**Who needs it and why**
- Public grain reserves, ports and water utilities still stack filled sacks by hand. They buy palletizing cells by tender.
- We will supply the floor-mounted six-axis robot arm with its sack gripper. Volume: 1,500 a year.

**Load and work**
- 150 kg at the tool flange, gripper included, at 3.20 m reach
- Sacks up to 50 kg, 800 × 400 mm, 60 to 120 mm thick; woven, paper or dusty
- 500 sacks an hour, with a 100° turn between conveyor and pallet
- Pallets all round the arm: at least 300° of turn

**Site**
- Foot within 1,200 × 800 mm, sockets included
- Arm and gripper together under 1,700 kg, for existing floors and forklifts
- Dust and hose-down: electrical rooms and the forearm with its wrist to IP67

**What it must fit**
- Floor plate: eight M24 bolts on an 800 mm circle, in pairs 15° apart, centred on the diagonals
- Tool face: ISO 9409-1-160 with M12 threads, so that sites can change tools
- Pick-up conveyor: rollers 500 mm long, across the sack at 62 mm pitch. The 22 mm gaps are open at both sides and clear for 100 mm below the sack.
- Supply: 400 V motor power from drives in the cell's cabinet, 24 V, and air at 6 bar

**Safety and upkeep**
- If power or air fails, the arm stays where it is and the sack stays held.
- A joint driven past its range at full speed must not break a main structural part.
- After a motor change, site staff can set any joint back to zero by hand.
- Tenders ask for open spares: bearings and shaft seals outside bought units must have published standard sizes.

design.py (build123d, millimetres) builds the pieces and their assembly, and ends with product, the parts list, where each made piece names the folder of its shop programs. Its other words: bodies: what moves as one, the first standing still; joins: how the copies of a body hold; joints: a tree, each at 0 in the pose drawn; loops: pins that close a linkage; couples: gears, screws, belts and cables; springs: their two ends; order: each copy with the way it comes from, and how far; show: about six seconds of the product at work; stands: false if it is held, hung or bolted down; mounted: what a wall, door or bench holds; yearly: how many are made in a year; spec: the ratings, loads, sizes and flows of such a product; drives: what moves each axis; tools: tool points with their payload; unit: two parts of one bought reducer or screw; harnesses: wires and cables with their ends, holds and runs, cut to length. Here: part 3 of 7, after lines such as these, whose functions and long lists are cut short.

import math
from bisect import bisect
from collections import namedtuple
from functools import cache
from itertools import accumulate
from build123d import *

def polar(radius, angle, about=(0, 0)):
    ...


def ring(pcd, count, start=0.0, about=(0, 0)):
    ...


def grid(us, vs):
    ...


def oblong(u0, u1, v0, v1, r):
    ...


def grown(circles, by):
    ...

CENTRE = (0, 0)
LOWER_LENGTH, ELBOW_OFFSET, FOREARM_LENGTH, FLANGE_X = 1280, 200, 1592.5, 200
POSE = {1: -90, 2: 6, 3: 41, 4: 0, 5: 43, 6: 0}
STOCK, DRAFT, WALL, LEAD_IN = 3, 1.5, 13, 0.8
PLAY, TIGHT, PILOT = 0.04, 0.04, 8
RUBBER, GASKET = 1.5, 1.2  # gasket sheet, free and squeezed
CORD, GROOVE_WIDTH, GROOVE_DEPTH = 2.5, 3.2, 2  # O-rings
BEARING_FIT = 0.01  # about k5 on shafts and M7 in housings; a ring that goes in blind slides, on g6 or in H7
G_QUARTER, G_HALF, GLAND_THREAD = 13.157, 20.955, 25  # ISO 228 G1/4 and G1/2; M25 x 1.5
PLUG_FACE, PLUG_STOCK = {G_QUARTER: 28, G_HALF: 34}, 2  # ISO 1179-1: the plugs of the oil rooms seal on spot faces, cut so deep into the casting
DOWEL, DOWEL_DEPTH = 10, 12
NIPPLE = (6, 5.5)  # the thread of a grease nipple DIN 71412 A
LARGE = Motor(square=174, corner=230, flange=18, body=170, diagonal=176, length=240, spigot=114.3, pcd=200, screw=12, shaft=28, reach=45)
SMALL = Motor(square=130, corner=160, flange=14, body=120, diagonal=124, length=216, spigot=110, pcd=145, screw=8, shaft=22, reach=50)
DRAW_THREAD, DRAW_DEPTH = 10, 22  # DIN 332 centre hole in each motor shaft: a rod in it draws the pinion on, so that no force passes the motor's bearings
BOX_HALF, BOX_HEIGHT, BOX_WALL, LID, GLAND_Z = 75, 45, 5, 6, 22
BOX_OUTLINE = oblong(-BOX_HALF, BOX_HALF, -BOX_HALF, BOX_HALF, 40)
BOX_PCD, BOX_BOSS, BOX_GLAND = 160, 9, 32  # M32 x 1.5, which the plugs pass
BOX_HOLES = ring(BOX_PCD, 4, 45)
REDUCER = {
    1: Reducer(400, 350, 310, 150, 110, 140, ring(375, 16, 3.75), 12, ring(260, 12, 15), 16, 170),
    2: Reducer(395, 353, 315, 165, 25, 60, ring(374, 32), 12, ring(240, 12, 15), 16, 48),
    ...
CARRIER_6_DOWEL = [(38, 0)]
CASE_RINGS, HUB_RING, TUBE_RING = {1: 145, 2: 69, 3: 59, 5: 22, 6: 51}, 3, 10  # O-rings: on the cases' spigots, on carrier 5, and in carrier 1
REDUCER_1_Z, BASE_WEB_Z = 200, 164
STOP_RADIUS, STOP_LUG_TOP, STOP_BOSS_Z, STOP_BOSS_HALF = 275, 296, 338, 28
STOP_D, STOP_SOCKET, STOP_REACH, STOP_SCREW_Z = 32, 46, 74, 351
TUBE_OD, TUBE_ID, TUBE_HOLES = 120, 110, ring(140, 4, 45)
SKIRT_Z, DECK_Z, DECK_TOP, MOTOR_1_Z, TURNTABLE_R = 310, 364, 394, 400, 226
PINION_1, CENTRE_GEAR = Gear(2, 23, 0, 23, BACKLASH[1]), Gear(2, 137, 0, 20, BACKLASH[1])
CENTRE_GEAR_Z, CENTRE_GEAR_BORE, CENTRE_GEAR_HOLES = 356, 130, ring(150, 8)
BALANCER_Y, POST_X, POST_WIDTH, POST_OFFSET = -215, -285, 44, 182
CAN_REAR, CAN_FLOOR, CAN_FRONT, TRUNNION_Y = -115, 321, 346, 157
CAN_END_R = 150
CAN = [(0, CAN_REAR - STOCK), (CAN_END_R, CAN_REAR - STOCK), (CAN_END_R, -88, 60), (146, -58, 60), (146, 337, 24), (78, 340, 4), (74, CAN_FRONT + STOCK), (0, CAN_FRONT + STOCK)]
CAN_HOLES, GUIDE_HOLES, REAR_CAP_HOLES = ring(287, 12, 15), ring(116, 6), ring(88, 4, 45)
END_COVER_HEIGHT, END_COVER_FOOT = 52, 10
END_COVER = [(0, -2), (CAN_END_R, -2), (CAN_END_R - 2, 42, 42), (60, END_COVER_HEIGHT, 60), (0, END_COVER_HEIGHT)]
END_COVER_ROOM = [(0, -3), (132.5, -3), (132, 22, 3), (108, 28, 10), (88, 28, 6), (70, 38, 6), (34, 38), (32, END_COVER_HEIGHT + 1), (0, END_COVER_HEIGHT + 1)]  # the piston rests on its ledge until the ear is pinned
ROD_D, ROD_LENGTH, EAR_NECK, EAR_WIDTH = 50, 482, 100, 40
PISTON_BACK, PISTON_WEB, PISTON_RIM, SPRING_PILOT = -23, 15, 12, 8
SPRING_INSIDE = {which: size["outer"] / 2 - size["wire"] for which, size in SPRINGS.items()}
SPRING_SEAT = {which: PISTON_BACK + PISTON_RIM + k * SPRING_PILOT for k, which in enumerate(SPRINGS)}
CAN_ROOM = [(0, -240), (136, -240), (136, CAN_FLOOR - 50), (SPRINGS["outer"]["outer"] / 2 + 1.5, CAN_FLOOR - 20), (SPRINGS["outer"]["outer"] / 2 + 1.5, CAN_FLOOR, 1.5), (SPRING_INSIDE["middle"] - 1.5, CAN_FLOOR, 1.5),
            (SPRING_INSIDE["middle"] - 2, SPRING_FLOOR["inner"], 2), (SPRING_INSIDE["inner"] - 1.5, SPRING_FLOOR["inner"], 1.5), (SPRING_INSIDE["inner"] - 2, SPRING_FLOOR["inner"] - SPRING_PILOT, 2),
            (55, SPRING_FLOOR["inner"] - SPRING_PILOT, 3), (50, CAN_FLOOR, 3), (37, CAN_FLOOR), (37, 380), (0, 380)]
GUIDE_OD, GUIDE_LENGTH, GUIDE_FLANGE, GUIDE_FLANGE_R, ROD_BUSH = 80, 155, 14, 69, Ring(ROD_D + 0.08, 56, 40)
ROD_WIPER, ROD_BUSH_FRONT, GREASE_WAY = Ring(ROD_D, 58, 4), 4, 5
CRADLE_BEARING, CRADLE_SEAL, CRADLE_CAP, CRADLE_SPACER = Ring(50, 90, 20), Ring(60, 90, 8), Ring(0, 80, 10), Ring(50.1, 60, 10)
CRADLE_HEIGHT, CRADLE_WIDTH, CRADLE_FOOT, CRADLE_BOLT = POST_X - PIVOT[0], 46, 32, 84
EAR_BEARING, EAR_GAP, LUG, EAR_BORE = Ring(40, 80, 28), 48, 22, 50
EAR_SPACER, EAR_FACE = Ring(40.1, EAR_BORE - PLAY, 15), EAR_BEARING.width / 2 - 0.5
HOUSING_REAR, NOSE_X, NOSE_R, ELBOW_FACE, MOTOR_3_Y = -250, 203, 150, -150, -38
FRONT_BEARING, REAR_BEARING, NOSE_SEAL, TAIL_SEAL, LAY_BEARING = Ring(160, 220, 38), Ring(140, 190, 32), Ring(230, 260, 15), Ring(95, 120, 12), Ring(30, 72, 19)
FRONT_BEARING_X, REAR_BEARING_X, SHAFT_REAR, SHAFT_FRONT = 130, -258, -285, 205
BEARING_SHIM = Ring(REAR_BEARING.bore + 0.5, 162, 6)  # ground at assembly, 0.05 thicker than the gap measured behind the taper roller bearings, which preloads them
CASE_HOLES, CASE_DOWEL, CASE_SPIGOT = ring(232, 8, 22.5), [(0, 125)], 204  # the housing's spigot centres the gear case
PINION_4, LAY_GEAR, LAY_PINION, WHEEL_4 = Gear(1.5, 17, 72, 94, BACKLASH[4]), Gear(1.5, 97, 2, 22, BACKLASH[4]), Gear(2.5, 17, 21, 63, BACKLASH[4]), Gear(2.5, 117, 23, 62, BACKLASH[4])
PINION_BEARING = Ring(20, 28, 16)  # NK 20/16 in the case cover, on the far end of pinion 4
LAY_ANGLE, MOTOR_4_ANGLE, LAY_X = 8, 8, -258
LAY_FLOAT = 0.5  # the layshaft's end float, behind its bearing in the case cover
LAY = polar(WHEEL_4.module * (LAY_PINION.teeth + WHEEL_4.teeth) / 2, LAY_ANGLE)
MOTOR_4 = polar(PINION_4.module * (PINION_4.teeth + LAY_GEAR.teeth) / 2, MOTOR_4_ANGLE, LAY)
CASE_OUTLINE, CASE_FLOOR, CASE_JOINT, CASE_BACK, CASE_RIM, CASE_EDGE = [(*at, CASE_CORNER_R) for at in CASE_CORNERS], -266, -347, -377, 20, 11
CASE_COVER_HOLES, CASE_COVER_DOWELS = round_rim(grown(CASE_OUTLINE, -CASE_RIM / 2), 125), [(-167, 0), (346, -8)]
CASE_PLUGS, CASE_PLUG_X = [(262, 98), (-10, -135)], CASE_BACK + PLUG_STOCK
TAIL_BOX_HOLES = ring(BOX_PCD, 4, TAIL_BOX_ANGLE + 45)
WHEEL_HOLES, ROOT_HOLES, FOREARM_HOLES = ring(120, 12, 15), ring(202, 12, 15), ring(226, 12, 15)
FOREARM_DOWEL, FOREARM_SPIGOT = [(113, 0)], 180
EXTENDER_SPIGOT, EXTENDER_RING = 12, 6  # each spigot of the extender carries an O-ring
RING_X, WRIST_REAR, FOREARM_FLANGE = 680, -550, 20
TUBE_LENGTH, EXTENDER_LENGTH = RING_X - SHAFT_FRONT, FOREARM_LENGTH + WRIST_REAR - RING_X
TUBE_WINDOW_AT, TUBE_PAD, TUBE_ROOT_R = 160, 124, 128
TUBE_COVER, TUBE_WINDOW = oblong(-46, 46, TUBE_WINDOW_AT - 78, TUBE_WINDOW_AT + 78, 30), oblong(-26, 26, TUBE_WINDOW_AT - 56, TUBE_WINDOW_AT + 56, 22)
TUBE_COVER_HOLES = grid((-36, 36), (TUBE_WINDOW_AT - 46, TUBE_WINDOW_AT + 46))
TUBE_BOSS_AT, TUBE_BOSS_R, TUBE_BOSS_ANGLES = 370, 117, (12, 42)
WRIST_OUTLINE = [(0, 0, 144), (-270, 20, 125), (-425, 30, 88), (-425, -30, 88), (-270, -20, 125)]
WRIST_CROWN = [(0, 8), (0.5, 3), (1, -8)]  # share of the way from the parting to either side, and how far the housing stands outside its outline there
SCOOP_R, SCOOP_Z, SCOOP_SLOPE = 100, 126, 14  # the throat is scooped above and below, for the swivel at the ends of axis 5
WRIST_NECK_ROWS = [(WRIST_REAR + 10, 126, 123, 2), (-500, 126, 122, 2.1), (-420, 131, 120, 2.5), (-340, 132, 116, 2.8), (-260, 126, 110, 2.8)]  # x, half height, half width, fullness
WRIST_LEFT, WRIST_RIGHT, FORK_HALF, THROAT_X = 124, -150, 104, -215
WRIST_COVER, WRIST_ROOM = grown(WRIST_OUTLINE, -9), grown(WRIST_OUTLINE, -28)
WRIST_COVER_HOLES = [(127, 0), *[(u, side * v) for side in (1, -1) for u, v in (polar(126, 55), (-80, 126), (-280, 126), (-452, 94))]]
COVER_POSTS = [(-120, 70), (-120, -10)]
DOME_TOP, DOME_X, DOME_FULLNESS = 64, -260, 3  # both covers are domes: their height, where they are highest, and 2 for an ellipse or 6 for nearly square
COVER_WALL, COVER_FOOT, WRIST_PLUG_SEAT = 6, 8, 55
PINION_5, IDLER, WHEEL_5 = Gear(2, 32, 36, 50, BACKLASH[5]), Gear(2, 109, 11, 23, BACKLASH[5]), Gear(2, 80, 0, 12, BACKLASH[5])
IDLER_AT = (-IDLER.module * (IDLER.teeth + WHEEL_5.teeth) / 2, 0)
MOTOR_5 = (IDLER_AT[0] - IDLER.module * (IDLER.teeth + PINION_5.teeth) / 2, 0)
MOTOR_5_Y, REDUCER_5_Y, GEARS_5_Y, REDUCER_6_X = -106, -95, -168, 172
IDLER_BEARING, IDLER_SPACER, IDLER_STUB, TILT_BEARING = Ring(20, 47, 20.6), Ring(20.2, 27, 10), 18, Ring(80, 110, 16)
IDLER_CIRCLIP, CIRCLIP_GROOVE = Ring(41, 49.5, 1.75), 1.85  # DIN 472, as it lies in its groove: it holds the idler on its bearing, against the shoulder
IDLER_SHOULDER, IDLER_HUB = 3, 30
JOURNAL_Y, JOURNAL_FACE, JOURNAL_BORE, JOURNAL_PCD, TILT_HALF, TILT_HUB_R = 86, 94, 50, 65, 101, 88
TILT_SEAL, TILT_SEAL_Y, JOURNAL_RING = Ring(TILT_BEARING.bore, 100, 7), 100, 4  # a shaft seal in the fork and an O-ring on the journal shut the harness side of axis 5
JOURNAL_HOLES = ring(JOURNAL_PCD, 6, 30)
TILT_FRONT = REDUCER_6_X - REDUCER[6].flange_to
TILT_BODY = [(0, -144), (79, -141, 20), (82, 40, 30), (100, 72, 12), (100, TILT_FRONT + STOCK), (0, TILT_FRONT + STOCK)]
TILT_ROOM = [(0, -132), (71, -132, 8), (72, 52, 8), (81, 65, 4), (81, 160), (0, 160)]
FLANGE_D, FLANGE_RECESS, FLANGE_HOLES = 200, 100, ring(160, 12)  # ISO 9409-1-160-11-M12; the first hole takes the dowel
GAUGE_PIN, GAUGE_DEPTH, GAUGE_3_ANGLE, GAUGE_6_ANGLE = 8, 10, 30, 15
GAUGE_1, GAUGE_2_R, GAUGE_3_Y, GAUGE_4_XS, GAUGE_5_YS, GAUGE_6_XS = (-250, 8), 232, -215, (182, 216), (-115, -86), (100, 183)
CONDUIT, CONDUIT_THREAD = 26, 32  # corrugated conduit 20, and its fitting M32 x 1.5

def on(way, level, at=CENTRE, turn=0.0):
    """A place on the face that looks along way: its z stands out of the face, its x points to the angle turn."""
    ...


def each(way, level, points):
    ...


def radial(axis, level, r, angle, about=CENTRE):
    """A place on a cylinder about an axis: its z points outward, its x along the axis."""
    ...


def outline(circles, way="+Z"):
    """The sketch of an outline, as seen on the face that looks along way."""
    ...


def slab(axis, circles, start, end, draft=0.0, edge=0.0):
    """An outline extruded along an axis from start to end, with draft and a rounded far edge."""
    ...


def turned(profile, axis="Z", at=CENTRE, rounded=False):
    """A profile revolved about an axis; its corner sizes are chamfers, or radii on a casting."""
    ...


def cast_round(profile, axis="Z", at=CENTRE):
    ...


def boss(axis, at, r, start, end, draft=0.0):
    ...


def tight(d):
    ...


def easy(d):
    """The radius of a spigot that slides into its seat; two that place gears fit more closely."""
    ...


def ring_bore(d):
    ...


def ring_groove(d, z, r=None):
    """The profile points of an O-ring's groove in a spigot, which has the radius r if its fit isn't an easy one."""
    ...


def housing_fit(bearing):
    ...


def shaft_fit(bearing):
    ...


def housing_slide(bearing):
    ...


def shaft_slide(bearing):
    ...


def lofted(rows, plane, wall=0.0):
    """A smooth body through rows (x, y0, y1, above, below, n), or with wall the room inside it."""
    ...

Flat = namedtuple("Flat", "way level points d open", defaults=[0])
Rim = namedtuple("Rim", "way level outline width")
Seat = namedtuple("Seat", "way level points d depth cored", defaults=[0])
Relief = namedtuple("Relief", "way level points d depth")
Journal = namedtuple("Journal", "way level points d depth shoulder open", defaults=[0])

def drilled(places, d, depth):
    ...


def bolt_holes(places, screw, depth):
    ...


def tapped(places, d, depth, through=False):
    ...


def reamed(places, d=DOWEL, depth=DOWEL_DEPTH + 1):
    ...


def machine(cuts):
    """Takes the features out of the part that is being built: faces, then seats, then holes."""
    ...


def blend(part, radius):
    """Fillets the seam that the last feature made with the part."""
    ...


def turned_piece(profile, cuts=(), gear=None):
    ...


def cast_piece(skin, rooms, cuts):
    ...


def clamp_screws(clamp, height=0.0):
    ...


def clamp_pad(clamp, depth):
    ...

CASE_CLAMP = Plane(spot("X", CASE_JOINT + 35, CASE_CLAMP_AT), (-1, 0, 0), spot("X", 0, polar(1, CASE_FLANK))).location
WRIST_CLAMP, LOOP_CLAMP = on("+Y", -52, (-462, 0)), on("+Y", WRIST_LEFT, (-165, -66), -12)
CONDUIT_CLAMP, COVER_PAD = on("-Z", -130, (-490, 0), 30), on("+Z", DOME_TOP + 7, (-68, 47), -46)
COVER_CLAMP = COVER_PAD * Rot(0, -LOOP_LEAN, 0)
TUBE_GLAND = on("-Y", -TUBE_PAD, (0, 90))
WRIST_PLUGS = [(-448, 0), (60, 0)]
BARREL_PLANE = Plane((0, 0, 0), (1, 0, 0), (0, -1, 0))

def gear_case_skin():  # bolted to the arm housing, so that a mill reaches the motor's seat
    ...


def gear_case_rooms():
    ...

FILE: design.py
def gear_case_cuts():
    lay_face = LAY_X - LAY_BEARING.width
    return [
        Rim("+X", HOUSING_REAR, CASE_OUTLINE, 182),
        Seat("+X", HOUSING_REAR, [MOTOR_4], LARGE.spigot, PILOT + 1, 108),
        Seat("+X", HOUSING_REAR, [CENTRE], CASE_SPIGOT + 1, 1.5, CASE_SPIGOT),  # leads the housing's spigot in, and clears its root
        Rim("-X", CASE_JOINT, CASE_OUTLINE, CASE_RIM + 2),
        Flat("-X", CASE_FLOOR, CASE_HOLES, 24),
        Flat("-X", lay_face, [LAY], 98),
        Seat("-X", CASE_FLOOR - STOCK, [CENTRE], CASE_SPIGOT, HOUSING_REAR - CASE_FLOOR + STOCK + 1, CASE_SPIGOT - 2 * STOCK),  # cut with the layshaft's seat, in one set-up
        Seat("-X", lay_face, [LAY], housing_slide(LAY_BEARING), LAY_BEARING.width),
        Seat("-X", LAY_X, [LAY], 52, 2),
        bolt_holes(each("+X", HOUSING_REAR, CASE_HOLES), 12, HOUSING_REAR - CASE_FLOOR),
        reamed(each("+X", HOUSING_REAR, CASE_DOWEL) + each("-X", CASE_JOINT, CASE_COVER_DOWELS)),
        tapped(each("+X", HOUSING_REAR, ring(LARGE.pcd, 4, 45, MOTOR_4)), 12, 20),
        tapped(each("-X", CASE_JOINT, CASE_COVER_HOLES), 8, 18),
        tapped(clamp_screws(CASE_CLAMP), 6, 13),
    ]


def make_gear_case():
    return cast_piece(gear_case_skin(), gear_case_rooms(), gear_case_cuts())


def screw_well(at, circles, r):
    """The outline of a notch that opens from a screw toward the nearest edge of a cover."""
    edge = outline(circles).face().outer_wire().closest_points(Vertex(*at, 0))[0]
    return [(*at, r), (*polar(25, math.degrees(math.atan2(edge.Y - at[1], edge.X - at[0])), at), r)]


def cover_skin(axis, circles, joint, top, edge, holes, well, foot):
    way = math.copysign(1, top - joint)
    with BuildPart() as part:
        add(slab(axis, circles, joint - way * 2, top, 3, edge))
        add([slab(axis, screw_well(at, circles, well + 1.5), top + way, joint + way * foot, 2) for at in holes], mode=Mode.SUBTRACT)
    return part.part


def cover_room(axis, circles, joint, top, edge, holes, well, wall):
    way = math.copysign(1, top - joint)
    with BuildPart() as part:
        add(slab(axis, grown(circles, -wall), joint - way * 3, top - way * wall, 3, edge - wall))
        add([slab(axis, screw_well(at, circles, well + 6), top, joint - way * 4, 2) for at in holes], mode=Mode.SUBTRACT)
    return part.part


@cache
def case_cover_skin():
    return cover_skin("X", CASE_OUTLINE, CASE_JOINT, CASE_BACK, CASE_EDGE, CASE_COVER_HOLES, 8, 15)


@cache
def case_cover_rooms():
    with BuildPart() as part:
        add(cover_room("X", CASE_OUTLINE, CASE_JOINT, CASE_BACK, CASE_EDGE, CASE_COVER_HOLES + CASE_COVER_DOWELS, 8, 8))
        for at, r, cored, floor in ((CENTRE, 72, 52, CASE_BACK - 1), (LAY, 47, 31, CASE_BACK + 9)):
            add(boss("X", at, r, CASE_BACK, CASE_JOINT + 2, 3), mode=Mode.SUBTRACT)
            add(boss("X", at, cored, CASE_JOINT + 2.5, floor, 2))
        for at, r, height in [*[(p, 13, 11) for p in CASE_PLUGS], *[(p, 11, 18) for p in TAIL_BOX_HOLES], (MOTOR_4, 24, CASE_JOINT + 2 - CASE_BACK)]:
            add(boss("X", at, r, CASE_BACK, CASE_BACK + height, 3), mode=Mode.SUBTRACT)
        add(boss("X", MOTOR_4, 12, CASE_JOINT + 2.5, CASE_BACK + 9, 2))
    return [part.part]


def case_cover_cuts():
    return [
        Rim("+X", CASE_JOINT, CASE_OUTLINE, 26),
        Flat("+X", CASE_JOINT, [CENTRE], 146, 100),
        Flat("+X", CASE_JOINT, [LAY], 96, 58),
        Seat("+X", CASE_JOINT, [CENTRE], TAIL_SEAL.od, TAIL_SEAL.width + 8, 100),
        Seat("+X", CASE_JOINT, [LAY], housing_slide(LAY_BEARING), LAY_BEARING.width + LAY_FLOAT, 58),
        Flat("+X", CASE_JOINT, [MOTOR_4], 50, 24),
        Seat("+X", CASE_JOINT, [MOTOR_4], PINION_BEARING.od - TIGHT, PINION_BEARING.width, 22),
        bolt_holes(each("+X", CASE_JOINT, CASE_COVER_HOLES), 8, 15),
        reamed(each("+X", CASE_JOINT, CASE_COVER_DOWELS)),
        Flat("-X", CASE_PLUG_X, CASE_PLUGS, PLUG_FACE[G_QUARTER]),
        tapped(each("-X", CASE_PLUG_X, CASE_PLUGS), G_QUARTER, 9, True),
        tapped(each("-X", CASE_BACK, TAIL_BOX_HOLES), 5, 13),
    ]


def make_case_cover():
    return cast_piece(case_cover_skin(), case_cover_rooms(), case_cover_cuts())


# ---------------------------------------------------------------- Forearm, each piece along its own z

SHAFT_LENGTH = SHAFT_FRONT - SHAFT_REAR
ROOT_BACK = SHAFT_LENGTH - 18
SHAFT_SKIN = [(0, -STOCK), (73, -STOCK), (73, 64, 3), (62, 80, 10), (62, 385, 10), (83, 410, 3), (83, 447), (93, 450), (93, 464), (118, 469), (118, SHAFT_LENGTH + STOCK), (0, SHAFT_LENGTH + STOCK)]
SHAFT_ROOM = [(0, -30), (49, -30), (49, 395, 20), (66, 425, 20), (66, SHAFT_LENGTH + 30), (0, SHAFT_LENGTH + 30)]
SHAFT_TURNING = [(40, 0), (shaft_fit(REAR_BEARING) / 2, 0, 1), (shaft_fit(REAR_BEARING) / 2, 76), (shaft_fit(FRONT_BEARING) / 2, 380), (shaft_fit(FRONT_BEARING) / 2, 453), (90, 453), (90, ROOT_BACK), (NOSE_SEAL.bore / 2, ROOT_BACK, 1),
                 (NOSE_SEAL.bore / 2, SHAFT_LENGTH, 1), (FOREARM_SPIGOT / 2 - 5, SHAFT_LENGTH, 1), (FOREARM_SPIGOT / 2 - 5, SHAFT_LENGTH - 7), (40, SHAFT_LENGTH - 7)]
TUBE_SKIN = [(0, -9), (88, -9), (88, -STOCK), (TUBE_ROOT_R, -STOCK), (TUBE_ROOT_R, 22, 8), (121, 50, 60), (112, TUBE_LENGTH - 56, 20), (130, TUBE_LENGTH - 34, 6), (130, TUBE_LENGTH + STOCK), (0, TUBE_LENGTH + STOCK)]
TUBE_ROOM = [(0, -40), (74, -40), (74, 26, 8), (109, 62, 20), (100, TUBE_LENGTH - 70, 20), (86, TUBE_LENGTH - 36, 10), (86, TUBE_LENGTH + 30), (0, TUBE_LENGTH + 30)]
TUBE_TURNING = [(60, -6), (easy(FOREARM_SPIGOT - 10), -6, 1), (easy(FOREARM_SPIGOT - 10), 0), (150, 0), (150, TUBE_LENGTH), (FOREARM_SPIGOT / 2, TUBE_LENGTH, 1),
                (FOREARM_SPIGOT / 2, TUBE_LENGTH - EXTENDER_SPIGOT - 1), (60, TUBE_LENGTH - EXTENDER_SPIGOT - 1)]
EXTENDER_ENDS, EXTENDER_RINGS = (-EXTENDER_SPIGOT, EXTENDER_LENGTH + EXTENDER_SPIGOT), (-EXTENDER_RING, EXTENDER_LENGTH + EXTENDER_RING)
EXTENDER_SKIN = [(0, EXTENDER_ENDS[0] - STOCK), (93, EXTENDER_ENDS[0] - STOCK), (93, -STOCK), (131, -STOCK), (131, 23), (100, 30), (95, 52, 40), (95, EXTENDER_LENGTH - 52, 40), (100, EXTENDER_LENGTH - 30), (128, EXTENDER_LENGTH - 23),
                 (128, EXTENDER_LENGTH + STOCK), (93, EXTENDER_LENGTH + STOCK), (93, EXTENDER_ENDS[1] + STOCK), (0, EXTENDER_ENDS[1] + STOCK)]
EXTENDER_ROOM = [(0, -40), (80, -40), (80, EXTENDER_LENGTH + 40), (0, EXTENDER_LENGTH + 40)]
EXTENDER_TURNING = [(60, EXTENDER_ENDS[0]), (easy(FOREARM_SPIGOT), EXTENDER_ENDS[0], 1), (easy(FOREARM_SPIGOT), 0), (150, 0), (150, EXTENDER_LENGTH), (easy(FOREARM_SPIGOT), EXTENDER_LENGTH),
                    (easy(FOREARM_SPIGOT), EXTENDER_ENDS[1], 1), (60, EXTENDER_ENDS[1])]
EXTENDER_GROOVES = [(102, FOREARM_FLANGE, FOREARM_FLANGE + 12), (102, EXTENDER_LENGTH - FOREARM_FLANGE - 12, EXTENDER_LENGTH - FOREARM_FLANGE)]  # faces under the screw heads
EXTENDER_RING_GROOVES = [(ring_bore(FOREARM_SPIGOT) / 2, z - GROOVE_WIDTH / 2, z + GROOVE_WIDTH / 2) for z in EXTENDER_RINGS]
SHAFT_CUTS = [tapped(each("-Z", 0, WHEEL_HOLES), 10, 24), bolt_holes(each("+Z", SHAFT_LENGTH, ROOT_HOLES), 12, SHAFT_LENGTH - ROOT_BACK)]
TUBE_CUTS = [tapped(each("-Z", 0, ROOT_HOLES) + each("+Z", TUBE_LENGTH, FOREARM_HOLES), 12, 27), reamed(each("+Z", TUBE_LENGTH, FOREARM_DOWEL)), tapped(each("+X", TUBE_PAD, TUBE_COVER_HOLES), 5, 11),
             tapped([TUBE_GLAND], CONDUIT_THREAD, 16, True), reamed([on("-Y", -TUBE_ROOT_R, (0, GAUGE_4_XS[1] - SHAFT_FRONT))], GAUGE_PIN, GAUGE_DEPTH), Rim("+X", TUBE_PAD, grown(TUBE_COVER, 4), 34)]
EXTENDER_CUTS = [bolt_holes(each("-Z", 0, FOREARM_HOLES) + each("+Z", EXTENDER_LENGTH, FOREARM_HOLES), 12, FOREARM_FLANGE), reamed(each("-Z", 0, FOREARM_DOWEL) + each("+Z", EXTENDER_LENGTH, FOREARM_DOWEL))]


def make_axis_4_shaft():  # apart from the forearm tube, to fit the lathe
    with BuildPart() as part:
        add(cast_round(SHAFT_SKIN))
        add(cast_round(SHAFT_ROOM), mode=Mode.SUBTRACT)
        add(turned(SHAFT_TURNING), mode=Mode.INTERSECT)
        machine(SHAFT_CUTS)
    return part.part


def forearm_tube_skin():
    with BuildPart() as part:
        add(cast_round(TUBE_SKIN), rotation=(0, 0, 180))
        add(slab("X", grown(TUBE_COVER, 4), 90, TUBE_PAD + STOCK, 4))
        blend(part, 4)
        add(boss("Z", CENTRE, 25, -12, 0, 8).moved(TUBE_GLAND))
        add([boss("Z", CENTRE, 20, -8, 0, 45).moved(radial("Z", TUBE_BOSS_AT, TUBE_BOSS_R, angle)) for angle in TUBE_BOSS_ANGLES])
    return part.part


def forearm_tube_rooms():
    with BuildPart() as part:
        add(cast_round(TUBE_ROOM), rotation=(0, 0, 180))
        add(slab("X", TUBE_WINDOW, 80, TUBE_PAD + 25, 2))
    return [part.part]


def make_forearm_tube():
    with BuildPart() as part:
        add(forearm_tube_skin())
        add(forearm_tube_rooms(), mode=Mode.SUBTRACT)
        add(turned(TUBE_TURNING), mode=Mode.INTERSECT)
        machine(TUBE_CUTS)
    return part.part


def make_arm_extender():
    with BuildPart() as part:
        add(cast_round(EXTENDER_SKIN))
        add(cast_round(EXTENDER_ROOM), mode=Mode.SUBTRACT)
        add(turned(EXTENDER_TURNING), mode=Mode.INTERSECT)
        for r, start, end in EXTENDER_GROOVES + EXTENDER_RING_GROOVES:
            add(turned([(r, start), (150, start), (150, end), (r, end)]), mode=Mode.SUBTRACT)
        machine(EXTENDER_CUTS)
    return part.part


# ---------------------------------------------------------------- Wrist

CASE_5_Y = REDUCER_5_Y - REDUCER[5].flange_from


def layered(levels):
    """A smooth body through outlines, each at its height."""
    return Solid.make_loft([outline(circles).face().outer_wire().moved(Pos(0, 0, z)) for z, circles in levels])


def wrist_dome(wall=0):
    """A side cover is fullest over motor 5, and falls away toward axis 5 and the neck. With wall: the room inside it."""
    edge, levels = outline(grown(WRIST_COVER, -wall)).face().outer_wire(), []
    rim = [edge @ (k / 48) for k in range(48)]
    for k in range(12):
        run, rise = polar(1, 80 * math.sin(k * math.pi / 24))
        size = (run ** DOME_FULLNESS + rise ** DOME_FULLNESS) ** (-1 / DOME_FULLNESS)
        share, z = size * run * (1 - size * rise / 50), (DOME_TOP + 2 - 0.9 * wall) * size * rise - 2 - 0.1 * wall
        levels.append(Wire([Edge.make_spline([Vector(DOME_X + share * (p.X - DOME_X), share * p.Y, z) for p in rim], periodic=True, parameters=list(range(49)))]))
    return Solid.make_loft(levels)


@cache
def wrist_housing_skin():
    with BuildPart() as part:
        for way, width in (("+Y", WRIST_LEFT), ("-Y", -WRIST_RIGHT)):
            add(layered([(share * (width + STOCK), grown(WRIST_OUTLINE, by)) for share, by in WRIST_CROWN]).moved(on(way, 0)))
        add(lofted([(x, -high, high, wide, wide, n) for x, high, wide, n in WRIST_NECK_ROWS], BARREL_PLANE))
        add(boss("X", CENTRE, 128, WRIST_REAR - STOCK, WRIST_REAR + 24))
        add(clamp_pad(CONDUIT_CLAMP, 18))
    return part.part


@cache
def wrist_housing_rooms():
    with BuildPart() as motor_room:
        add(slab("Y", WRIST_ROOM, MOTOR_5_Y - 6, WRIST_LEFT + 25))
        add(slab("Y", oblong(-600, THROAT_X - WALL, -200, 200, 5), -200, 200), mode=Mode.INTERSECT)
        add(boss("X", CENTRE, 84, WRIST_REAR - 30, -440))
        add(boss("Y", MOTOR_5, 82, MOTOR_5_Y - 10, MOTOR_5_Y + STOCK), mode=Mode.SUBTRACT)
        add(clamp_pad(WRIST_CLAMP, 70), mode=Mode.SUBTRACT)
        add(boss("Y", MOTOR_5, 52, -140, -90))
    with BuildPart() as gear_room:
        add(slab("Y", WRIST_ROOM, WRIST_RIGHT - 25, CASE_5_Y + 2))
        add(boss("Y", CENTRE, 112, CASE_5_Y + 5, CASE_5_Y - STOCK), mode=Mode.SUBTRACT)
        add(boss("Y", IDLER_AT, 24, CASE_5_Y + 5, WRIST_RIGHT - STOCK, 5), mode=Mode.SUBTRACT)
    with BuildPart() as fork:
        add(slab("Z", oblong(THROAT_X, 175, -FORK_HALF, FORK_HALF, 24), -160, 160))
        add([Rot(turn, 0, 0) * Pos(THROAT_X, 0, SCOOP_Z) * Rot(0, SCOOP_SLOPE, 0) * boss("X", (0, SCOOP_R), SCOOP_R, -130, 20) for turn in (0, 180)])
        add(boss("Y", CENTRE, 90, -145, 0))
        add(boss("Y", CENTRE, TILT_SEAL.od / 2 + 9, FORK_HALF + 1, TILT_SEAL_Y - 3, 20), mode=Mode.SUBTRACT)
        add(boss("Y", CENTRE, 46, 0, WRIST_LEFT + 25))
    return [motor_room.part, gear_room.part, fork.part]


def wrist_housing_cuts():
    return [
        Rim("+Y", WRIST_LEFT, grown(WRIST_OUTLINE, -5), 140),
        Seat("+Y", WRIST_LEFT, [CENTRE], housing_fit(TILT_BEARING), TILT_BEARING.width, 92),
        Seat("+Y", WRIST_LEFT - TILT_BEARING.width, [CENTRE], TILT_SEAL.od, WRIST_LEFT - TILT_BEARING.width - TILT_SEAL_Y, 92),
        Flat("+Y", MOTOR_5_Y, [MOTOR_5], 166, 104),
        Seat("+Y", MOTOR_5_Y, [MOTOR_5], SMALL.spigot, PILOT + 1, 104),
        Rim("-Y", WRIST_RIGHT, grown(WRIST_OUTLINE, -6), 24),
        Flat("-Y", WRIST_RIGHT, [IDLER_AT], 50),
        Flat("-Y", CASE_5_Y, [CENTRE], 226, 180),
        Seat("-Y", CASE_5_Y, [CENTRE], REDUCER[5].body, 27, 180),
        Flat("-X", WRIST_REAR, [CENTRE], 260, 168),
        Seat("-X", WRIST_REAR, [CENTRE], FOREARM_SPIGOT, EXTENDER_SPIGOT + 1, 168),
        tapped(each("-X", WRIST_REAR, FOREARM_HOLES), 12, 24),
        reamed(each("-X", WRIST_REAR, FOREARM_DOWEL)),
        tapped(each("-Y", CASE_5_Y, REDUCER[5].case_holes), 8, 19.5),
        tapped(each("+Y", MOTOR_5_Y, ring(SMALL.pcd, 4, 45, MOTOR_5)), 8, 14),
        tapped(each("+Y", WRIST_LEFT, WRIST_COVER_HOLES) + each("-Y", WRIST_RIGHT, WRIST_COVER_HOLES) + each("+Y", WRIST_LEFT, COVER_POSTS), 6, 14),
        tapped([place for clamp in (CONDUIT_CLAMP, WRIST_CLAMP, LOOP_CLAMP) for place in clamp_screws(clamp)], 6, 14),
        reamed([on("-Y", WRIST_RIGHT, IDLER_AT)], IDLER_STUB, 32),
        reamed([on("+Z", WRIST_OUTLINE[0][2] - 1.5, (0, GAUGE_5_YS[0]))], GAUGE_PIN, GAUGE_DEPTH),
    ]


def make_wrist_housing():
    return cast_piece(wrist_housing_skin(), wrist_housing_rooms(), wrist_housing_cuts())


POSTS_IN_COVER = [(u, -v) for u, v in COVER_POSTS]


@cache
def wrist_cover_skin():
    with BuildPart() as part:
        add(wrist_dome())
        add([slab("Z", screw_well(at, WRIST_COVER, 8), DOME_TOP, COVER_FOOT, 2) for at in WRIST_COVER_HOLES], mode=Mode.SUBTRACT)
    return part.part


@cache
def wrist_cover_room():
    with BuildPart() as part:
        add(wrist_dome(COVER_WALL))
        add([slab("Z", screw_well(at, WRIST_COVER, 13), DOME_TOP, -4, 2) for at in WRIST_COVER_HOLES], mode=Mode.SUBTRACT)
    return part.part


@cache
def harness_cover_skin():
    with BuildPart() as part:
        add(wrist_cover_skin())
        add(slab("Z", oblong(-14, 16, -43, 43, 12), -27, 8, 3).moved(COVER_PAD).split(Plane(COVER_CLAMP), Keep.BOTTOM))
        add([boss("Z", at, 10, DOME_TOP + 1, COVER_FOOT, 2) for at in POSTS_IN_COVER], mode=Mode.SUBTRACT)
    return part.part


@cache
def harness_cover_rooms():
    with BuildPart() as part:
        add(wrist_cover_room())
        add([boss("Z", at, 9.5 + COVER_WALL, DOME_TOP, -4, 2) for at in POSTS_IN_COVER], mode=Mode.SUBTRACT)
        add([boss("Z", CENTRE, 7, -12, -20, 5).moved(place) for place in clamp_screws(COVER_CLAMP)], mode=Mode.SUBTRACT)
    return [part.part]


def harness_cover_cuts():
    return [Rim("-Z", 0, WRIST_COVER, 24), Flat("-Z", 0, POSTS_IN_COVER, 28), bolt_holes(each("+Z", COVER_FOOT, WRIST_COVER_HOLES + POSTS_IN_COVER), 6, COVER_FOOT + 2), tapped(clamp_screws(COVER_CLAMP), 6, 13)]


def make_harness_cover():
    return cast_piece(harness_cover_skin(), harness_cover_rooms(), harness_cover_cuts())


@cache
def gear_cover_skin():
    with BuildPart() as part:
        add(wrist_cover_skin())
        add([boss("Z", at, 16, WRIST_PLUG_SEAT - 14, WRIST_PLUG_SEAT + PLUG_STOCK, 12) for at in WRIST_PLUGS])
    return part.part


@cache
def gear_cover_rooms():
    with BuildPart() as part:
        add(wrist_cover_room())
        for at in WRIST_PLUGS:
            add(boss("Z", at, 14, WRIST_PLUG_SEAT, WRIST_PLUG_SEAT - 15, 5), mode=Mode.SUBTRACT)
    return [part.part]


def gear_cover_cuts():
    return [Rim("-Z", 0, WRIST_COVER, 24), bolt_holes(each("-Z", 0, WRIST_COVER_HOLES), 6, COVER_FOOT),
            Flat("+Z", WRIST_PLUG_SEAT, WRIST_PLUGS, PLUG_FACE[G_QUARTER]), tapped(each("+Z", WRIST_PLUG_SEAT, WRIST_PLUGS), G_QUARTER, 15, True)]


def make_gear_cover():
    return cast_piece(gear_cover_skin(), gear_cover_rooms(), gear_cover_cuts())


@cache
def tilt_housing_skin():
    with BuildPart() as part:
        add(cast_round(TILT_BODY, "X"))
        add(boss("Y", CENTRE, 54, 30, JOURNAL_FACE + STOCK, 3))
        blend(part, 8)
        add(cast_round([(0, -TILT_HALF - STOCK), (TILT_HUB_R, -TILT_HALF - STOCK), (TILT_HUB_R + 1, -70, 14), (60, -30), (0, -30)], "Y"))
    return part.part


@cache
def tilt_housing_rooms():
    with BuildPart() as part:
        add(cast_round(TILT_ROOM, "X"))
        add(boss("Y", CENTRE, JOURNAL_BORE / 2 + 1, 40, TILT_HALF + 30, DRAFT))
    return [part.part]


def tilt_housing_cuts():
    return [
        Flat("+X", TILT_FRONT, [CENTRE], 204, 163),
        Relief("+X", TILT_FRONT, [CENTRE], 165, 62),
        Seat("+X", TILT_FRONT, [CENTRE], REDUCER[6].body, 20, 163),
        Flat("-Y", -TILT_HALF, [CENTRE], 180),
        Seat("-Y", -TILT_HALF, [CENTRE], REDUCER[5].hub, TILT_HALF + REDUCER_5_Y),
        Flat("+Y", JOURNAL_FACE, [CENTRE], 116, 46),
        Seat("+Y", JOURNAL_FACE, [CENTRE], TILT_BEARING.bore + BEARING_FIT, JOURNAL_FACE - JOURNAL_Y, 46),
        tapped(each("+X", TILT_FRONT, REDUCER[6].case_holes), 8, 18),
        tapped(each("-Y", REDUCER_5_Y, REDUCER[5].carrier_holes), 10, 18),
        tapped(each("+Y", JOURNAL_Y, JOURNAL_HOLES), 6, 22, True),
        reamed([on("+Z", TILT_HUB_R + 0.5, (0, GAUGE_5_YS[1])), radial("X", GAUGE_6_XS[0], FLANGE_D / 2, 90 + GAUGE_6_ANGLE)], GAUGE_PIN, GAUGE_DEPTH),
    ]


def make_tilt_housing():
    return cast_piece(tilt_housing_skin(), tilt_housing_rooms(), tilt_housing_cuts())


# ---------------------------------------------------------------- Balancer castings

@cache
def balancer_housing_skin():
    with BuildPart() as part:
        add(cast_round(CAN, "X"))
        for side in (1, -1):
            add(boss("Y", CENTRE, 40, side * 125, side * (TRUNNION_Y + STOCK), 12))
            blend(part, 8)
            add(boss("Y", CENTRE, 29, side * TRUNNION_Y, side * (TRUNNION_Y + 30 + STOCK), DRAFT))
    return part.part


def balancer_housing_rooms():
    return [cast_round(CAN_ROOM, "X")]


def balancer_housing_cuts():
    return [
        Flat("-X", CAN_REAR, [CENTRE], 2 * CAN_END_R + 4, 270),
        Flat("+X", CAN_FRONT, [CENTRE], 156, 74),
        Seat("+X", CAN_FRONT, [CENTRE], GUIDE_OD, CAN_FRONT - CAN_FLOOR + 1, 74),
        Journal("+Y", TRUNNION_Y + 30, [CENTRE], shaft_slide(CRADLE_BEARING), 30, 76),
        Journal("-Y", -TRUNNION_Y - 30, [CENTRE], shaft_slide(CRADLE_BEARING), 30, 76),
        tapped(each("-X", CAN_REAR, CAN_HOLES), 6, 18),
        tapped(each("+X", CAN_FRONT, GUIDE_HOLES), 10, 19),
    ]


def make_balancer_housing():
    return cast_piece(balancer_housing_skin(), balancer_housing_rooms(), balancer_housing_cuts())


@cache
def end_cover_skin():
    with BuildPart() as part:
        add(cast_round(END_COVER))
        add([slab("Z", [(u, v, 7), (1.1 * u, 1.1 * v, 7)], END_COVER_HEIGHT, END_COVER_FOOT, DRAFT) for u, v in CAN_HOLES], mode=Mode.SUBTRACT)
    return part.part


def end_cover_rooms():
    return [cast_round(END_COVER_ROOM)]


def end_cover_cuts():
    return [Flat("-Z", 0, [CENTRE], 2 * CAN_END_R + 4, 262), bolt_holes(each("-Z", 0, CAN_HOLES), 6, END_COVER_FOOT), tapped(each("+Z", END_COVER_HEIGHT, REAR_CAP_HOLES), 6, 14, True)]


def make_end_cover():
    return cast_piece(end_cover_skin(), end_cover_rooms(), end_cover_cuts())


CRADLE_INSIDE = POST_OFFSET - CRADLE_WIDTH / 2
CRADLE_BOLTS = grid([POST_OFFSET], (-CRADLE_BOLT, CRADLE_BOLT))


@cache
def cradle_bracket_skin():
    foot, back = CRADLE_HEIGHT + STOCK, CRADLE_HEIGHT - CRADLE_FOOT - STOCK
    side = [(foot - 4, -98, 4), (foot - 4, 98, 4), (back + 8, 94, 8), (back - 6, 66, -6), (0, 0, 60), (back - 6, -66, -6), (back + 8, -94, 8)]
    return slab("Y", side, CRADLE_INSIDE - STOCK, CRADLE_INSIDE + CRADLE_WIDTH, DRAFT, 2)


def cradle_bracket_rooms():
    return [boss("Y", CENTRE, 37, CRADLE_INSIDE - 25, CRADLE_INSIDE + CRADLE_WIDTH + 25)]


def cradle_bracket_cuts():
    shoulder = TRUNNION_Y + CRADLE_SPACER.width + CRADLE_BEARING.width
    return [
        Rim("-Y", CRADLE_INSIDE, oblong(-64, 72, -106, 106, 4), 68),
        Seat("-Y", CRADLE_INSIDE, [CENTRE], housing_fit(CRADLE_BEARING), shoulder - CRADLE_INSIDE, 74),
        Seat("-Y", shoulder, [CENTRE], CRADLE_CAP.od, 19, 74),
        Rim("+X", CRADLE_HEIGHT, oblong(POST_OFFSET - 28, POST_OFFSET + 28, -106, 106, 4), 28),
        Flat("-X", CRADLE_HEIGHT - CRADLE_FOOT, CRADLE_BOLTS, 28),
        bolt_holes(each("+X", CRADLE_HEIGHT, CRADLE_BOLTS), 16, CRADLE_FOOT),
    ]


def make_cradle_bracket():
    return cast_piece(cradle_bracket_skin(), cradle_bracket_rooms(), cradle_bracket_cuts())


@cache
def link_ear_skin():
    side = [(0, 0, 54), (-EAR_NECK + 3, 22, 6), (-EAR_NECK + 3, -22, 6)]
    with BuildPart() as part:
        add(slab("Y", side, 0, EAR_FACE + STOCK, 2))
        add(slab("Y", oblong(-EAR_NECK - 2, -58, -25, 25, 6), EAR_FACE, EAR_WIDTH / 2, 2))
        add(slab("Y", side, 0, -EAR_WIDTH / 2, 2, 4))
    return part.part


def link_ear_rooms():
    return [boss("Y", CENTRE, 35, -45, 45)]


def link_ear_cuts():
    return [
        Flat("+Y", EAR_FACE, [CENTRE], 112, 70),
        Seat("+Y", EAR_FACE, [CENTRE], housing_fit(EAR_BEARING), EAR_FACE + EAR_BEARING.width / 2, 70),
        Flat("-X", -EAR_NECK, [CENTRE], 76),
        tapped([on("-X", -EAR_NECK)], 24, 35),
    ]

def make_link_ear():
    return cast_piece(link_ear_skin(), link_ear_rooms(), link_ear_cuts())


# ---------------------------------------------------------------- Connection boxes of the large motors

GLAND_SEAT = Pos(BOX_HALF, 0, 0) * Rot(0, -DRAFT, 0) * on("+X", 0, (0, GLAND_Z))


def connection_box_skin():
    with BuildPart() as part:
        add(slab("Z", BOX_OUTLINE, 0, BOX_HEIGHT, DRAFT))
        for start, end in ((0, -GASKET), (BOX_HEIGHT, BOX_HEIGHT + GASKET)):  # bare bosses stop the gaskets' squeeze, and earth box and lid through the motor
            add([boss("Z", at, BOX_BOSS / 2, start, end, 5) for at in BOX_HOLES])
    return part.part


def connection_box_rooms():
    with BuildPart() as part:
        add(slab("Z", grown(BOX_OUTLINE, -BOX_WALL), -1, BOX_HEIGHT + 1, DRAFT))
        for at in BOX_HOLES:
            add(slab("Z", screw_well(at, BOX_OUTLINE, 8), BOX_HEIGHT + 2, -2, DRAFT), mode=Mode.SUBTRACT)
        add(slab("Z", oblong(BOX_HALF - 11, BOX_HALF + 9, -22, 22, 4), BOX_HEIGHT + 2, -2, DRAFT), mode=Mode.SUBTRACT)
    return [part.part]


def connection_box_cuts():
    return [bolt_holes(each("+Z", BOX_HEIGHT + GASKET, BOX_HOLES) + each("-Z", -GASKET, BOX_HOLES), 5, BOX_HEIGHT / 2 + GASKET), tapped([GLAND_SEAT], BOX_GLAND, 11, True)]


def make_connection_box():
    return cast_piece(connection_box_skin(), connection_box_rooms(), connection_box_cuts())


def box_lid_skin():
    with BuildPart() as part:
        add(slab("Z", grown(BOX_OUTLINE, -1), 0, LID, 3, 2))
        add(boss("Z", CENTRE, 46, LID - 1, LID + 2, 45))
    return part.part


def box_lid_cuts():
    return [bolt_holes(each("+Z", LID, BOX_HOLES), 5, LID)]


def make_box_lid():
    return cast_piece(box_lid_skin(), [], box_lid_cuts())


# ---------------------------------------------------------------- Gears, each along its own z

def tip(gear):
    return gear.module * (gear.teeth / 2 + 1)


PINION_1_PROFILE = [(tight(LARGE.shaft), 0, 0.5), (tip(PINION_1), 0, 0.5), (tip(PINION_1), PINION_1.end), (20, PINION_1.end), (20, 35, 0.5), (tight(LARGE.shaft), 35, 1)]
CENTRE_GEAR_PROFILE = [(CENTRE_GEAR_BORE / 2, 0, 1), (tip(CENTRE_GEAR), 0), (tip(CENTRE_GEAR), CENTRE_GEAR.end), (128, CENTRE_GEAR.end, 1), (128, 10), (CENTRE_GEAR_BORE / 2, 10)]
CENTRE_GEAR_CUTS = [bolt_holes(each("-Z", 0, CENTRE_GEAR_HOLES), 8, 10)]
PINION_4_END = HOUSING_REAR - CASE_JOINT + PINION_BEARING.width + 1
PINION_4_PROFILE = [(tight(LARGE.shaft), 12, 1), (22, 12, 1), (22, 51, 7), (10.5, 51), (10.5, PINION_4.start), (tip(PINION_4), PINION_4.start),
                    (tip(PINION_4), PINION_4.end, 0.5), (10.5, PINION_4.end), (10.5, PINION_4.end + 1), (easy(PINION_BEARING.bore), PINION_4.end + 2), (easy(PINION_BEARING.bore), PINION_4_END, 1), (0, PINION_4_END),
                    (0, LARGE.reach), (tight(LARGE.shaft), LARGE.reach)]
PINION_4_CUTS = [bolt_holes([on("+Z", PINION_4_END), on("-Z", LARGE.reach)], DRAW_THREAD, (PINION_4_END - LARGE.reach) / 2)]
LAY_SEAT, LAY_GEAR_BORE, LAY_SPAN = 35, 34.94, LAY_X - CASE_JOINT  # the lay gear is pressed on
LAY_LENGTH, LAY_HUB = LAY_SPAN + LAY_BEARING.width, LAY_SPAN - LAY_PINION.end
LAYSHAFT_PROFILE = [(0, 0), (shaft_fit(LAY_BEARING) / 2, 0, 1), (shaft_fit(LAY_BEARING) / 2, LAY_BEARING.width), (18, LAY_BEARING.width), (18, LAY_PINION.start), (tip(LAY_PINION), LAY_PINION.start),
                    (tip(LAY_PINION), LAY_PINION.end), (LAY_SEAT / 2, LAY_PINION.end), (LAY_SEAT / 2, LAY_SPAN, 1), (shaft_fit(LAY_BEARING) / 2, LAY_SPAN), (shaft_fit(LAY_BEARING) / 2, LAY_LENGTH, 1), (0, LAY_LENGTH)]
LAY_GEAR_PROFILE = [(LAY_GEAR_BORE / 2, 0, 1), (23, 0, 0.5), (23, LAY_GEAR.start), (tip(LAY_GEAR), LAY_GEAR.start), (tip(LAY_GEAR), LAY_GEAR.end), (23, LAY_GEAR.end), (23, LAY_HUB, 0.5), (LAY_GEAR_BORE / 2, LAY_HUB, 0.5)]
WHEEL_WEB, WHEEL_SEAT = REAR_BEARING_X - SHAFT_REAR, 52
WHEEL_4_PROFILE = [(REAR_BEARING.bore / 2 + PLAY / 2, BEARING_SHIM.width, 1), (81, BEARING_SHIM.width, 1), (81, WHEEL_4.start), (tip(WHEEL_4), WHEEL_4.start), (tip(WHEEL_4), WHEEL_4.end), (130, WHEEL_4.end, 1),
                   (130, WHEEL_SEAT), (tight(TAIL_SEAL.bore), WHEEL_SEAT, 1), (tight(TAIL_SEAL.bore), WHEEL_WEB), (REAR_BEARING.bore / 2 + PLAY / 2, WHEEL_WEB)]
WHEEL_4_CUTS = [bolt_holes(each("-Z", WHEEL_WEB, WHEEL_HOLES), 10, WHEEL_SEAT - WHEEL_WEB)]
PINION_5_PROFILE = [(tight(SMALL.shaft), 0, 1), (19, 0, 1), (19, PINION_5.start), (tip(PINION_5), PINION_5.start), (tip(PINION_5), PINION_5.end, 0.5), (tight(SMALL.shaft), PINION_5.end, 0.5)]
IDLER_SEAT_R, CIRCLIP_Z = housing_fit(IDLER_BEARING) / 2, IDLER_SHOULDER + IDLER_BEARING.width
IDLER_PROFILE = [(20.5, 0), (32, 0, 1), (32, IDLER.start), (tip(IDLER), IDLER.start), (tip(IDLER), IDLER.end), (32, IDLER.end), (32, IDLER_HUB, 1), (IDLER_SEAT_R, IDLER_HUB, 1),
                 (IDLER_SEAT_R, CIRCLIP_Z + CIRCLIP_GROOVE), (IDLER_CIRCLIP.od / 2, CIRCLIP_Z + CIRCLIP_GROOVE), (IDLER_CIRCLIP.od / 2, CIRCLIP_Z), (IDLER_SEAT_R, CIRCLIP_Z),
                 (IDLER_SEAT_R, IDLER_SHOULDER), (20.5, IDLER_SHOULDER)]
WHEEL_5_PROFILE = [(tight(REDUCER[5].input), 0, 1), (tip(WHEEL_5), 0), (tip(WHEEL_5), WHEEL_5.end), (26, WHEEL_5.end), (26, 16, 0.5), (tight(REDUCER[5].input), 16, 0.5)]
WHEEL_5_TURN, WHEEL_5_WINDOW = 180 / WHEEL_5.teeth, 18  # the wheel is pressed on at the bench, and the tilt housing's bolts go in through its web
WHEEL_5_CUTS = [drilled([Rot(0, 0, -POSE[5] - WHEEL_5_TURN) * place for place in each("+Z", WHEEL_5.end, REDUCER[5].carrier_holes)], WHEEL_5_WINDOW, WHEEL_5.end + 1)]


def make_pinion_1():
    return turned_piece(PINION_1_PROFILE, gear=PINION_1)


def make_centre_gear():
    return turned_piece(CENTRE_GEAR_PROFILE, CENTRE_GEAR_CUTS, CENTRE_GEAR)


def make_pinion_4():
    return turned_piece(PINION_4_PROFILE, PINION_4_CUTS, PINION_4)


def make_layshaft():
    return turned_piece(LAYSHAFT_PROFILE, gear=LAY_PINION)


def make_lay_gear():
    return turned_piece(LAY_GEAR_PROFILE, gear=LAY_GEAR)


def make_wheel_4():
    return turned_piece(WHEEL_4_PROFILE, WHEEL_4_CUTS, WHEEL_4)


def make_pinion_5():
    return turned_piece(PINION_5_PROFILE, gear=PINION_5)


def make_idler():
    return turned_piece(IDLER_PROFILE, gear=IDLER)


def make_wheel_5():
    return turned_piece(WHEEL_5_PROFILE, WHEEL_5_CUTS, WHEEL_5)


# ---------------------------------------------------------------- Turned pieces, each along its own z

TUBE_TOP, TUBE_FLANGE = MOTOR_1_Z + 4 - BASE_WEB_Z, 6
SEALING_TUBE_PROFILE = [(TUBE_ID / 2, -TUBE_FLANGE, 0.15), (78, -TUBE_FLANGE, 0.5), (78, 0), (easy(TUBE_OD), 0), *ring_groove(TUBE_OD, REDUCER_1_Z + TUBE_RING - BASE_WEB_Z),
                        (easy(TUBE_OD), TUBE_TOP, 2), (TUBE_ID / 2, TUBE_TOP, 1)]
SEALING_TUBE_CUTS = [bolt_holes(each("-Z", -TUBE_FLANGE, TUBE_HOLES), 6, TUBE_FLANGE)]
PROTECTION_BORE, PROTECTION_FOOT, BARB_R = 100, -12, 55.6
PROTECTION_TUBE_PROFILE = [(PROTECTION_BORE / 2, PROTECTION_FOOT, 2), (BARB_R, PROTECTION_FOOT, 1.5), (BARB_R, -TUBE_FLANGE - 0.3), (54.9, -TUBE_FLANGE - 0.3), (54.9, TUBE_TOP), (66, TUBE_TOP), (66, TUBE_TOP + 8, 2),
                           (PROTECTION_BORE / 2, TUBE_TOP + 8, 4)]
SLIT_WIDTH, SLIT_LENGTH, SLIT_WAYS = 3, 120, ("+X", "+Y", "-X", "-Y")  # slits part the barbed end into four fingers, so that it snaps in and comes out by hand
STOP_PIN_R = STOP_D / 2 - 0.1
STOP_PIN_PROFILE = [(0, -STOP_SOCKET), (STOP_PIN_R, -STOP_SOCKET, 1), (STOP_PIN_R, STOP_REACH, 2), (0, STOP_REACH)]
STOP_PIN_CUTS = [tapped([on("+X", STOP_PIN_R, (0, STOP_BOSS_Z - STOP_SCREW_Z))], 8, 15)]
TAIL_LENGTH = SHAFT_REAR - CASE_BACK - 2
TAIL_SLEEVE_PROFILE = [(41, 0, 2), (TAIL_SEAL.bore / 2, 0, 1), (TAIL_SEAL.bore / 2, TAIL_LENGTH, 2), (41, TAIL_LENGTH, 2)]
FLANGE_THICK = FLANGE_X - REDUCER_6_X
TOOL_FLANGE_PROFILE = [(0, 0), (REDUCER[6].hub / 2, 0), (REDUCER[6].hub / 2, -6, 1), (FLANGE_D / 2, -6, 1), (FLANGE_D / 2, FLANGE_THICK, 1.5), (FLANGE_RECESS / 2, FLANGE_THICK, 1), (FLANGE_RECESS / 2, FLANGE_THICK - PILOT), (0, FLANGE_THICK - PILOT)]
FLANGE_SEAT = FLANGE_THICK - 9
TOOL_FLANGE_CUTS = [Seat("+Z", FLANGE_THICK, REDUCER[6].carrier_holes, 15, FLANGE_THICK - FLANGE_SEAT), bolt_holes(each("+Z", FLANGE_SEAT, REDUCER[6].carrier_holes), REDUCER[6].carrier_screw, FLANGE_SEAT),
                    reamed(each("+Z", FLANGE_THICK - PILOT, CARRIER_6_DOWEL), DOWEL, FLANGE_THICK - PILOT + 1),
                    tapped(each("+Z", FLANGE_THICK, FLANGE_HOLES[1:]), 12, 22), reamed(each("+Z", FLANGE_THICK, FLANGE_HOLES[:1]), 12),
                    reamed([radial("Z", GAUGE_6_XS[1] - REDUCER_6_X, FLANGE_D / 2, GAUGE_6_ANGLE)], GAUGE_PIN, GAUGE_DEPTH)]
JOURNAL_LENGTH = WRIST_LEFT - JOURNAL_Y + 4
JOURNAL_R = shaft_slide(TILT_BEARING) / 2
JOURNAL_PROFILE = [(JOURNAL_BORE / 2, 0, 1), (JOURNAL_R, 0, 0.5), *ring_groove(TILT_BEARING.bore, JOURNAL_RING, JOURNAL_R), (JOURNAL_R, JOURNAL_LENGTH - 4), (44, JOURNAL_LENGTH - 4), (44, JOURNAL_LENGTH, 1),
                   (JOURNAL_BORE / 2, JOURNAL_LENGTH, 2)]
JOURNAL_CUTS = [bolt_holes(each("+Z", JOURNAL_LENGTH, JOURNAL_HOLES), 6, JOURNAL_LENGTH)]
AXLE_HEAD = IDLER_SPACER.width + IDLER_BEARING.width
IDLER_AXLE_PROFILE = [(0, -30), ((IDLER_STUB + TIGHT) / 2, -30, 1), ((IDLER_STUB + TIGHT) / 2, 0), (shaft_fit(IDLER_BEARING) / 2, 0), (shaft_fit(IDLER_BEARING) / 2, AXLE_HEAD),
                      (13.5, AXLE_HEAD), (13.5, AXLE_HEAD + 3, 0.5), (0, AXLE_HEAD + 3)]
PISTON_STEPS = [(SPRING_INSIDE[which] - 0.8, z) for which, seat in SPRING_SEAT.items() for z in (seat, seat + SPRING_PILOT)]  # each centres a spring
PISTON_PROFILE = [(17, PISTON_BACK, 0.5), (104, PISTON_BACK, 1), (104, PISTON_BACK + 7), (130, PISTON_BACK + 7, 1), (130, SPRING_SEAT["outer"], 1), *PISTON_STEPS, (42, PISTON_STEPS[-1][1]), (42, 24, 2),
                  ((ROD_D + PLAY) / 2, 24, 1), ((ROD_D + PLAY) / 2, 0), (11, 0), (11, -PISTON_WEB), (17, -PISTON_WEB)]
GUIDE_REAR, ROD_BUSH_SEAT = GUIDE_FLANGE - GUIDE_LENGTH, ROD_BUSH_FRONT - ROD_BUSH.width
WIPER_SEAT, GREASE_SEAT = GUIDE_FLANGE - ROD_WIPER.width, radial("Z", ROD_BUSH_FRONT + GREASE_WAY / 2, GUIDE_FLANGE_R, 90)
GUIDE_SLEEVE_PROFILE = [(ROD_BUSH.od / 2, GUIDE_REAR, 1), (36, GUIDE_REAR, 2), (36, -40), (easy(GUIDE_OD), -30), (easy(GUIDE_OD), 0), (GUIDE_FLANGE_R, 0), (GUIDE_FLANGE_R, GUIDE_FLANGE, 1),
                        (ROD_WIPER.od / 2, GUIDE_FLANGE, 0.5), (ROD_WIPER.od / 2, WIPER_SEAT), (ROD_BUSH.od / 2, WIPER_SEAT), (ROD_BUSH.od / 2, ROD_BUSH_SEAT), (26, ROD_BUSH_SEAT),
                        (26, GUIDE_REAR + ROD_BUSH.width), (ROD_BUSH.od / 2, GUIDE_REAR + ROD_BUSH.width)]
GUIDE_SLEEVE_CUTS = [bolt_holes(each("+Z", GUIDE_FLANGE, GUIDE_HOLES), 10, GUIDE_FLANGE), tapped([GREASE_SEAT], NIPPLE[0], 8), drilled([GREASE_SEAT], GREASE_WAY, GUIDE_FLANGE_R - ROD_BUSH.od / 2 + 1)]
EAR_SHAFT_HEAD = 6
